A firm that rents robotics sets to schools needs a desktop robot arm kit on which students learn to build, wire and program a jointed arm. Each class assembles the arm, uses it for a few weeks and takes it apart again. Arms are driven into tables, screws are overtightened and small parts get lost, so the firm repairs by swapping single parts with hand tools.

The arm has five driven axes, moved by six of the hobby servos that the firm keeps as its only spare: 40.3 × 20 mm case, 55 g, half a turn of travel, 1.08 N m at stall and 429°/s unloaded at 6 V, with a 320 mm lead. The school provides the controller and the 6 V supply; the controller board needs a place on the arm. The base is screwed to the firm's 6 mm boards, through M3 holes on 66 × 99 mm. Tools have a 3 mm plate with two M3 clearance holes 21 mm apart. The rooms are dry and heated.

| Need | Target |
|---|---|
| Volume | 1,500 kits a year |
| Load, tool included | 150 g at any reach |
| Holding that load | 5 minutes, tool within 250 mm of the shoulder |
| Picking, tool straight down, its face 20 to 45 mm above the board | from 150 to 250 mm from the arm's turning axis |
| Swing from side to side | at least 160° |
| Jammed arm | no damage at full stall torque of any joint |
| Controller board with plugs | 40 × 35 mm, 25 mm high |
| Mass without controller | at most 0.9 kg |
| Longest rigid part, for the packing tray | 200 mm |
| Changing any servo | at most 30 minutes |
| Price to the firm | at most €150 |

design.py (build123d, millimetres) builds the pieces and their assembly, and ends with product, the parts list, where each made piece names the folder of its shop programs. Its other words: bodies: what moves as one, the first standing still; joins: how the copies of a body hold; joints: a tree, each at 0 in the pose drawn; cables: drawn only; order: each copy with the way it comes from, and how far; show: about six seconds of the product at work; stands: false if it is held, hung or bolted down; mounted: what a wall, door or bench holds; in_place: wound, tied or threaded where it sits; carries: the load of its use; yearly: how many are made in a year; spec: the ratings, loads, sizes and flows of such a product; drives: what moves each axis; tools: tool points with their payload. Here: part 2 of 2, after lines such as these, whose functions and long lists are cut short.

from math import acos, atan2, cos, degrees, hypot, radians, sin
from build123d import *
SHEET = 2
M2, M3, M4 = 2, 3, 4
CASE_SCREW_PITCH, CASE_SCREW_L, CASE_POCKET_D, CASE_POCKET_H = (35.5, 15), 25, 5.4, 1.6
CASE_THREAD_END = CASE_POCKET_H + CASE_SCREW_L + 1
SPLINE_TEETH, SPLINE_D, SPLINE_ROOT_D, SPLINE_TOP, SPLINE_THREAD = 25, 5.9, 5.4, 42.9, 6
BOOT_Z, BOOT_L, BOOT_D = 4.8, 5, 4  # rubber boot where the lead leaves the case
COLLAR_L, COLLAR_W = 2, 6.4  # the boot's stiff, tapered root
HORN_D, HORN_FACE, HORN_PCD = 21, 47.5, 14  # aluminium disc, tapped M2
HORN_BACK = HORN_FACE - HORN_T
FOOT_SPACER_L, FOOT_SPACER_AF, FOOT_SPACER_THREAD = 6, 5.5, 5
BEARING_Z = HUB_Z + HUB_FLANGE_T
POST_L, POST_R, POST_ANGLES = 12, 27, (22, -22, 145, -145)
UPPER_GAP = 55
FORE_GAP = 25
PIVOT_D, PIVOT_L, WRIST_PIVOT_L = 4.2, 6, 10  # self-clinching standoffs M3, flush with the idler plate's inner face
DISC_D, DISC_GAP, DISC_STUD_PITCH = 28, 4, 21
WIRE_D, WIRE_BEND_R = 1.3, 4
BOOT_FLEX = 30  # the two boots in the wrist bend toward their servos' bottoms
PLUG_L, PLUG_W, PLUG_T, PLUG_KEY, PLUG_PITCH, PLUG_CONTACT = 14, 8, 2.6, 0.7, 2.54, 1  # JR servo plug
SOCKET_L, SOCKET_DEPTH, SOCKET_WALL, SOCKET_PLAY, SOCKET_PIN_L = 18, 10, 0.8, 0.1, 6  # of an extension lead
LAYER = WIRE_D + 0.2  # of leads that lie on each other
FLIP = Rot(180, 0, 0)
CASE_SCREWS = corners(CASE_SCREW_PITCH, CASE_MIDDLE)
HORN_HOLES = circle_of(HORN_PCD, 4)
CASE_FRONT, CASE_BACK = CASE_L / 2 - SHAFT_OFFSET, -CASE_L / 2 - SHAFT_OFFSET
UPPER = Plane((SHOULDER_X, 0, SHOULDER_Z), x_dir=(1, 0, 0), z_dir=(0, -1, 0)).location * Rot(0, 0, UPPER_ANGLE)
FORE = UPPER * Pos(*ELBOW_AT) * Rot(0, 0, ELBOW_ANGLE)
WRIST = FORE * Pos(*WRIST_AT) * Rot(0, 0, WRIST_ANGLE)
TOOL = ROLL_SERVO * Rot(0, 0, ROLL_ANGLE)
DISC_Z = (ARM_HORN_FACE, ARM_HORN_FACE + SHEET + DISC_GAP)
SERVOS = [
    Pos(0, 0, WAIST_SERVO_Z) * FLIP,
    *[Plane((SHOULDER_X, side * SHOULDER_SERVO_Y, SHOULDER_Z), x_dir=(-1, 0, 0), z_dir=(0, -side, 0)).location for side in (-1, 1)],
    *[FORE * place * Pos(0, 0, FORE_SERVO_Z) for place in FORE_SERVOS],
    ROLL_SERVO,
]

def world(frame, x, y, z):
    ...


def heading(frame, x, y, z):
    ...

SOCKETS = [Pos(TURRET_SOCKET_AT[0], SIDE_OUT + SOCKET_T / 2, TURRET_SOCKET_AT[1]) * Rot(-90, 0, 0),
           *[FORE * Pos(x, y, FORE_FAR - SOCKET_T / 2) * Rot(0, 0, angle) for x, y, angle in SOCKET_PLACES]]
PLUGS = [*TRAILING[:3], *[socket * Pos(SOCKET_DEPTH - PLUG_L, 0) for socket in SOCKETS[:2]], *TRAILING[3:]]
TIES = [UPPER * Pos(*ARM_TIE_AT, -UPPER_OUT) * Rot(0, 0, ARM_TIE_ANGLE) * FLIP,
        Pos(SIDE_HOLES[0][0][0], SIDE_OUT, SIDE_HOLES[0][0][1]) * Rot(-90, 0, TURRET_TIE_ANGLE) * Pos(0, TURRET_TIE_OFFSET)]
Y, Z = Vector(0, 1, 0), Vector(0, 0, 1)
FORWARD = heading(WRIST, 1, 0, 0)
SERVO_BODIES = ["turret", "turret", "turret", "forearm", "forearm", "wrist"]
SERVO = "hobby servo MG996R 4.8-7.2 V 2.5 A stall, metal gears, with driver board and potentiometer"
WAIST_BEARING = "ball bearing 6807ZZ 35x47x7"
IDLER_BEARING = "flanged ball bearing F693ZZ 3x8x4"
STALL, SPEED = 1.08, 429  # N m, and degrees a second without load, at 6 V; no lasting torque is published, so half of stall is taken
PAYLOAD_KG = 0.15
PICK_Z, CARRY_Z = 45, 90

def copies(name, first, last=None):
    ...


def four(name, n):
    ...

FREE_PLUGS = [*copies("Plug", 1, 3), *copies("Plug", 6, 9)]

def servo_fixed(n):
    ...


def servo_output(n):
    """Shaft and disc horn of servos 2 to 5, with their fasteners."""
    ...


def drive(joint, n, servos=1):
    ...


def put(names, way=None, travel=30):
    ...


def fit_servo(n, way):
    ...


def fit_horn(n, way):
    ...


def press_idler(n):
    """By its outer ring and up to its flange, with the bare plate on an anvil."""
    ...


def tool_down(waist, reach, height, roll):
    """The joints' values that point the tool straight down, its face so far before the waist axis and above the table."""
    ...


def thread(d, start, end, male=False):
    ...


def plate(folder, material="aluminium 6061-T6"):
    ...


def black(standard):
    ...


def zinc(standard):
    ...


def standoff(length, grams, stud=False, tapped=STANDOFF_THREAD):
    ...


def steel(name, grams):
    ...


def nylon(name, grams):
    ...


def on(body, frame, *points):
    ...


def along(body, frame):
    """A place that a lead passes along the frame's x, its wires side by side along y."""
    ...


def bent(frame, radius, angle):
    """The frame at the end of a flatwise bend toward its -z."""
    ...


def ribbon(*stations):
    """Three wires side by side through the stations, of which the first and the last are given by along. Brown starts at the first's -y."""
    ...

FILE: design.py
def boot(n):
    """Root and tip of the soft part of a servo's boot."""
    root, length = SERVOS[n - 1] * Pos(CASE_FRONT + COLLAR_L, 0, BOOT_Z), BOOT_L - COLLAR_L
    return root, bent(root, length / radians(BOOT_FLEX), BOOT_FLEX) if n > 4 else root * Pos(length, 0)


def lead(n, *way):
    """Boot and wires of servo n, along the way to its plug."""
    body = SERVO_BODIES[n - 1]
    sleeve = {"d": BOOT_D, "finish": "black rubber", "through": [[body, end.position, heading(end, 1, 0, 0)] for end in boot(n)]}
    return [sleeve, *ribbon(along(body, boot(n)[1]), *way, along("forearm" if n == 5 else "turret", PLUGS[n - 1]))]


def off_boot(n, *angles):
    """The tight bend of a wrist lead, to these angles from its servo's length."""
    return [along(SERVO_BODIES[n - 1], bent(boot(n)[1], WIRE_BEND_R, angle - BOOT_FLEX)) for angle in angles]


def down_the_arm(layer):
    """From the tie on the far upper-arm plate, in a bow past the shoulder, to the tie on the far turret side, and down its outer face."""
    lift = (layer + 0.5) * LAYER
    return [along("upper arm", TIES[0] * Pos(0, 0, lift)), *on("upper arm", UPPER, (76 + lift, 31, -44 - lift), (56 + lift, 43, -66 + lift)),
            *on("turret", Location(), (-82 - lift, 72 - lift, 80 - lift), (-65, 56 + lift, 86 - lift)), along("turret", TIES[1] * Pos(0, 0, lift)),
            *on("turret", Location(), (-62, 45 + 2 * lift, 52))]


def extension(n, *way):
    """Of lead n: from its socket along the way to its own plug."""
    return ribbon(along("turret" if n == 4 else "forearm", SOCKETS[n - 4] * Pos(SOCKET_L, 0) * FLIP), *way, along("turret", PLUGS[n + 2]))


def under_the_elbow(layer):
    """A loop from the forearm to the upper arm, outside the far plates."""
    lift = layer * LAYER
    return [*on("forearm", FORE, (82 + lift, 21, -26 - lift), (81 + lift, 33, -46 - lift), (83 + lift, 39, -68 - lift), (58 + lift, 45, -72 - lift)),
            *on("upper arm", UPPER, (110, 26, -35 - lift)), *down_the_arm(layer)]


product = {
    "name": "Six-servo robot arm kit",
    "yearly": 1500,
    "pieces": {
        "Foot": plate("foot"),
        "Clamp ring": plate("clamp_ring"),
        "Turret floor": plate("turret_floor"),
        "Deck and shelf": plate("deck_and_shelf"),
        "Near turret side": plate("near_turret_side", "aluminium 5052-H32"),
        "Far turret side": plate("far_turret_side", "aluminium 5052-H32"),
        "Upper arm plate": plate("upper_arm_plate"),
        "Forearm servo plate": plate("forearm_servo_plate"),
        "Forearm idler plate": plate("forearm_idler_plate"),
        "Wrist fork": plate("wrist_fork", "aluminium 5052-H32"),
        "Tool disc": plate("tool_disc"),
        "Bearing hub": {"folder": "bearing_hub", "material": "aluminium 6061-T6", "finish": "aluminium"},
        "Bearing cup": {"folder": "bearing_cup", "material": "aluminium 6061-T6", "finish": "aluminium"},
        "Servo case": {"bought": SERVO, "material": "ABS", "finish": "black plastic", "grams": 49.7,
                       "threads": [thread(M2, [x, y, CASE_POCKET_H], [x, y, CASE_THREAD_END]) for x, y in CASE_SCREWS]},
        "Servo shaft": {"bought": SERVO, "material": "brass C360", "finish": "brass", "grams": 2.5,
                        "threads": [thread(M3, [0, 0, SPLINE_TOP], [0, 0, SPLINE_TOP - SPLINE_THREAD])]},
        "Case screw": {"bought": SERVO, "material": "cold-heading steel C10C", "finish": "zinc steel", "grams": 0.7,
                       "threads": [thread(M2, [0, 0, 0], [0, 0, -CASE_SCREW_L], male=True)]},
        "Disc horn": {"bought": "servo disc horn 25T 21 mm, black aluminium, tapped 4 x M2", "material": "aluminium 6061-T6", "finish": "black paint",
                      "grams": 2.1, "threads": [thread(M2, [x, y, HORN_FACE], [x, y, HORN_BACK]) for x, y in HORN_HOLES]},
        "Arm horn": nylon("servo double-arm horn 25T 36 mm", 0.7),  # the builder drills out two of its pilot holes
        "Plug": nylon("keyed servo plug JR 3-way 2.54 mm 3 A", 0.5),
        "Extension socket": nylon("keyed socket of a servo extension lead JR 3-way 22 AWG 3 A", 0.8),
        "Cable tie": nylon("cable tie 2.5x100", 0.1),
        "Waist inner ring": steel(WAIST_BEARING, 10),
        "Waist outer ring": steel(WAIST_BEARING, 19),
        "Idler inner ring": steel(IDLER_BEARING, 0.3),
        "Idler outer ring": steel(IDLER_BEARING, 0.7),
        "Deck standoff": standoff(POST_L, 1.9, stud=True),
        "Upper arm standoff": standoff(UPPER_GAP, 8.2),
        "Forearm standoff": standoff(FORE_GAP, 3.9, stud=True),
        "Foot spacer": standoff(FOOT_SPACER_L, 1.4, stud=True, tapped=FOOT_SPACER_THREAD),
        # It locks its screw to the inner disc as a stud, so the tool's nuts come off with one spanner
        "Tool spacer": {"bought": f"nickel-plated brass hex spacer M3x{DISC_GAP}, tapped through", "material": "brass C360", "finish": "chrome",
                        "grams": 0.4, "threads": [thread(M3, [0, 0, DISC_GAP], [0, 0, 0])]},
        "Idler pivot": zinc(f"STANDOFF M3x{PIVOT_L}"),
        "Wrist idler pivot": zinc(f"STANDOFF M3x{WRIST_PIVOT_L}"),
        # Screws that end in tapped metal have a nylon locking patch; those that bear on plastic are only snugged, M4 to 0.4 N m
        "Foot screw": black("ISO4762 M3x12"),
        "Hub screw": black("ISO10642 M3x6"),
        "Clamp screw": black("ISO4762 M3x8"),
        "Deck screw": black("ISO4762 M3x6"),
        "Flange screw": black("ISO4762 M3x10"),
        "Upper arm screw": black("ISO4762 M3x6"),
        "Forearm screw": black("ISO4762 M3x6"),
        "Waist horn screw": black("ISO7045 M2x8"),
        "Horn screw": black("ISO7045 M2x4"),
        "Elbow idler screw": black("ISO4762 M3x8"),
        "Wrist idler screw": black("ISO4762 M3x8"),
        "Tool screw": black("ISO4762 M3x16"),  # 8 mm of stud: a tool up to 3 mm thick lies flat on the disc, under the lock nuts
        "Ear screw": black("ISO4762 M4x6"),
        "Roll ear screw": black("ISO4762 M3x6"),
        "Shoulder centre screw": black("ISO4762 M3x6"),  # a bent key reaches it between the upper-arm plates
        "Centre screw": black("ISO7045 M3x6"),
        "Arm horn screw": zinc("ISO7045 M2x4"),
        "Roll ear washer": black("ISO7089 M3"),
        "Foot nut": zinc("ISO4032 M3"),
        "Flange nut": zinc("ISO10511 M3"),
        "Tool nut": zinc("ISO10511 M3"),
    },
    "bodies": {
        "base": ["Foot-1", "Bearing hub-1", "Waist inner ring-1", "Clamp ring-1", "Disc horn-1", "Servo shaft-1"],
        "turret": ["Waist outer ring-1", "Bearing cup-1", "Turret floor-1", "Deck and shelf-1", "Near turret side-1", "Far turret side-1",
                   *four("Deck standoff", 1), *four("Deck screw", 1), *four("Flange screw", 1), *four("Flange nut", 1),
                   *servo_fixed(1), *servo_fixed(2), *servo_fixed(3), *FREE_PLUGS, "Plug-4", "Extension socket-1", "Cable tie-2"],
        "upper arm": [*copies("Upper arm plate", 1, 2), *copies("Upper arm standoff", 1, 2), *four("Upper arm screw", 1), "Idler outer ring-1",
                      *servo_output(2), *servo_output(3), *servo_output(4), "Cable tie-1"],
        "forearm": ["Forearm servo plate-1", "Forearm idler plate-1", *copies("Forearm standoff", 1, 2), *copies("Forearm screw", 1, 2),
                    "Idler pivot-1", "Wrist idler pivot-1", *copies("Idler inner ring", 1, 2), "Elbow idler screw-1", "Wrist idler screw-1",
                    *servo_fixed(4), *servo_fixed(5), *copies("Extension socket", 2, 3), "Plug-5"],
        "wrist": ["Wrist fork-1", "Idler outer ring-2", *servo_output(5), *servo_fixed(6)],
        "tool": ["Servo shaft-6", "Arm horn-1", "Centre screw-3",
                 *[copy for name in ("Tool disc", "Arm horn screw", "Tool screw", "Tool spacer", "Tool nut") for copy in copies(name, 1, 2)]],
    },
    "joins": [
        ["Waist inner ring-1", "Bearing hub-1", "press"],
        ["Waist outer ring-1", "Bearing cup-1", "press"],
        *[[pivot, "Forearm idler plate-1", "press"] for pivot in ("Idler pivot-1", "Wrist idler pivot-1")],
        ["Idler outer ring-1", "Upper arm plate-2", "press"],
        ["Idler outer ring-2", "Wrist fork-1", "press"],
        # The sockets are stuck on with servo tape
        ["Extension socket-1", "Far turret side-1", "glue"],
        *[[socket, "Forearm idler plate-1", "glue"] for socket in copies("Extension socket", 2, 3)],
        ["Cable tie-1", "Upper arm plate-2", "linked"],
        ["Cable tie-2", "Far turret side-1", "linked"],
    ],
    # Each range is the servo's 180 degrees, between its own end stops. The spline tooth that the builder takes sets its middle
    # The shoulder's ends 15 degrees above level at the back, where its standoff leaves 34 mm over the shelf for a board and its plugs
    "joints": [
        {"name": "waist", "type": "hinge", "on": "base", "moves": "turret", "at": [0, 0, BEARING_Z], "axis": Z, "range": [-90, 90]},
        {"name": "shoulder", "type": "hinge", "on": "turret", "moves": "upper arm", "at": UPPER.position, "axis": -Y, "range": [-105, 75]},
        {"name": "elbow", "type": "hinge", "on": "upper arm", "moves": "forearm", "at": FORE.position, "axis": -Y, "range": [-120, 60]},
        {"name": "wrist pitch", "type": "hinge", "on": "forearm", "moves": "wrist", "at": WRIST.position, "axis": -Y, "range": [-80, 100]},
        {"name": "tool roll", "type": "hinge", "on": "wrist", "moves": "tool", "at": world(TOOL, 0, 0, SPLINE_TOP), "axis": FORWARD, "range": [-90, 90]},
    ],
    "drives": [
        drive("waist", 1),
        # Servos 2 and 3 face each other on this axis and their torques add; only the first is named
        drive("shoulder", 2, servos=2),
        drive("elbow", 4),
        drive("wrist pitch", 5),
        drive("tool roll", 6),
    ],
    "tools": [{"on": "Tool disc-2", "at": world(TOOL, 0, 0, DISC_Z[1] + SHEET), "payload_kg": PAYLOAD_KG}],
    # The kit comes without controller, supply, fuse and stop switch, and none is drawn. It needs one rail: 6 V through a 10 A slow fuse
    # and a latching stop switch that cuts all drives; 3 A running, 4 A with the payload at full reach, 15 A with all six servos stalled.
    # Without power the arm can sink. Each servo holds its own bridge driver and potentiometer, and has one 22 AWG lead of 320 mm
    # (brown ground, red 6 V, orange pulse) with a keyed plug for 3 A; it stalls at 2.5 A.
    # Lead and channel 1 waist, 2 near shoulder, 3 far shoulder (reversed and trimmed), 4 elbow, 5 wrist pitch, 6 tool roll.
    # All six channels end at the buyer's board on the shelf, which turns with the turret, so no lead crosses the waist.
    # Leads 1 to 3 reach the shelf themselves, lead 4 through a 150 mm extension, and leads 5 and 6 through 500 mm extensions
    # from the forearm. Lead 5 is cut short and crimped again, and stays plugged in
    "cables": [
        *lead(1, *on("turret", Location(), (39, 0, 66), (77, 0, 55), (125, 8, 22), (160, 60, 6))),
        *lead(2, *on("turret", Location(), (-61, -69, 57), (-68, -71, 46), (-55, -75, 30), (-25, -78, 21), (20, -76, 15), (95, -50, 5))),
        *lead(3, *on("turret", Location(), (-80, 69, 56), (-129, 72, 45), (-203, 80, 27), (-236, 76, 8))),
        *lead(4, *on("forearm", FORE, (-25, 8, -16)), *on("upper arm", UPPER, (117, -23, -24), (109, -10, -42), (105, 8, -43), (102, 16.5, -33)),
              *down_the_arm(0)),
        *lead(5, *off_boot(5, 90, 180), *on("forearm", FORE, (117, -3, -24.5), (110.5, -11.5, -24.6))),
        *lead(6, *off_boot(6, 90), *on("wrist", WRIST, (14, -6, 24.5), (9, -22, 23), (-3, -37, 23), (-16, -49, 23), (-26, -53, 28), (-23, -45, 33),
                                        (-11, -35, 33), (1, -20, 33)),
              *on("forearm", FORE, (116, -3, 34), (116, 18, 34)), *on("turret", Location(), (-186, -30, 60), (-196, -22, 14))),
        *extension(4, *on("turret", Location(), (-20, 56, 38), (-28, 76, 16), (-40, 98, 4))),
        *extension(5, *under_the_elbow(1), *on("turret", Location(), (-62, 64, 24), (-58, 92, 5), (-44, 112, 4))),
        *extension(6, *on("forearm", FORE, (98, -9, -28), (95.5, 3, -29)), *under_the_elbow(2),
                   *on("turret", Location(), (-68, 66, 24), (-64, 100, 5), (-46, 126, 4))),
    ],
    "order": [
        put("Foot-1"),
        # Both rings are pressed on an anvil, each press bearing on the ring that it seats
        {"group": "waist bearing", "steps": [
            put("Bearing cup-1"), put(["Waist inner ring-1", "Waist outer ring-1"], Z), put("Bearing hub-1", -Z),
            put("Clamp ring-1", Z), put(four("Clamp screw", 1), Z),
            put("Disc horn-1", Z), put(four("Waist horn screw", 1), -Z), put(four("Foot spacer", 1), -Z)]},
        put("@waist bearing", Z),
        put(four("Hub screw", 1), -Z),
        put(four("Foot screw", 1), Z),
        put(four("Foot nut", 1), -Z),
        put("Turret floor-1", Z),
        put(four("Deck standoff", 1), Z),
        # Deck and servo lie loose until the spline is in the horn, so the horn centres them on the bearing's axis
        put("Deck and shelf-1", Z),
        *fit_servo(1, Z),
        put(four("Deck screw", 1), Z, 40),
        {"group": "near plate", "steps": [put("Upper arm plate-1"), *fit_horn(2, Y), *fit_horn(4, Y)]},
        {"group": "near side", "steps": [put("Near turret side-1"), *fit_servo(2, -Y), put("@near plate", Y), put("Shoulder centre screw-1", Y)]},
        put("@near side", -Y),
        put(copies("Flange screw", 1, 2), -Z),
        put(copies("Flange nut", 1, 2), Z, 8),
        {"group": "idler plate", "steps": [
            put("Forearm idler plate-1"), put(["Idler pivot-1", "Wrist idler pivot-1"], -Y), put(copies("Forearm standoff", 1, 2), -Y),
            put(copies("Extension socket", 2, 3), Y)]},
        {"group": "forearm", "steps": [
            put("Forearm servo plate-1"), *fit_servo(4, -Y), *fit_servo(5, -Y),
            put("@idler plate", Y), put(copies("Forearm screw", 1, 2), -Y), put("Plug-5", heading(SOCKETS[1], -1, 0, 0), PLUG_L)]},
        put("@forearm", Y),
        put("Centre screw-1", -Y),
        put(copies("Upper arm standoff", 1, 2), Y),
        put(copies("Upper arm screw", 1, 2), -Y),
        {"group": "far plate", "steps": [put("Upper arm plate-2"), press_idler(1), *fit_horn(3, -Y)]},
        {"group": "far side", "steps": [put("Far turret side-1"), *fit_servo(3, Y), put("@far plate", -Y), put("Shoulder centre screw-2", -Y)]},
        # The upper arm sets the far side's place, and its flange is tightened last
        put("@far side", Y),
        put("Elbow idler screw-1", Y),
        put(copies("Upper arm screw", 3, 4), Y),
        put(copies("Flange screw", 3, 4), -Z),
        put(copies("Flange nut", 3, 4), Z, 8),
        # The fork slides on from the front, over the horn and the pivot's end
        put("Disc horn-5", -Y, 12),
        put("Centre screw-2", -Y),
        {"group": "wrist", "steps": [put("Wrist fork-1"), press_idler(2), *fit_servo(6, FORWARD)]},
        put("@wrist", FORWARD, 50),
        put("Wrist idler screw-1", Y),
        put(four("Horn screw", 4), -Y, 12),
        {"group": "tool", "steps": [
            put("Tool disc-1"), put("Arm horn-1", -FORWARD), put(copies("Arm horn screw", 1, 2), -FORWARD),
            put(copies("Tool screw", 1, 2), -FORWARD), put(copies("Tool spacer", 1, 2), FORWARD),
            put("Tool disc-2", FORWARD), put(copies("Tool nut", 1, 2), FORWARD)]},
        put("@tool", FORWARD),
        put("Centre screw-3", FORWARD),
        put(FREE_PLUGS, Z),
        put("Extension socket-1", Y),
        put("Plug-4", heading(SOCKETS[0], -1, 0, 0), PLUG_L),
        {"put": copies("Cable tie", 1, 2), "in_place": "tied"},
    ],
    "show": [
        {"move": tool_down(45, 250, PICK_Z, -45), "seconds": 1.4},
        {"move": tool_down(45, 215, CARRY_Z, -45), "seconds": 0.9},
        {"move": tool_down(-50, 160, CARRY_Z, 60), "seconds": 1.5},
        {"move": tool_down(-50, 150, PICK_Z, 60), "seconds": 0.9},
        {"move": {"waist": 0, "shoulder": 0, "elbow": 0, "wrist pitch": 0, "tool roll": 0}, "seconds": 1.4},
    ],
    "carries": [{"on": ["Tool disc-2"], "newtons": 9.81 * PAYLOAD_KG}],
    "stands": False,
    # Loose on the tips of its four screws the arm would tip. For use the foot, whose underside is flush, lies flat on a board
    # up to 7 mm thick: the same screws go through holes on 66 x 99 mm, with their nuts under the board
    "mounted": ["Foot-1"],
    "spec": {
        "grams": 710,
        "volts": 6,
        "loads": [{"joint": joint, "newton_metres": servos * STALL}
                  for joint, servos in (("waist", 1), ("shoulder", 2), ("elbow", 1), ("wrist pitch", 1), ("tool roll", 1))],
    },
}
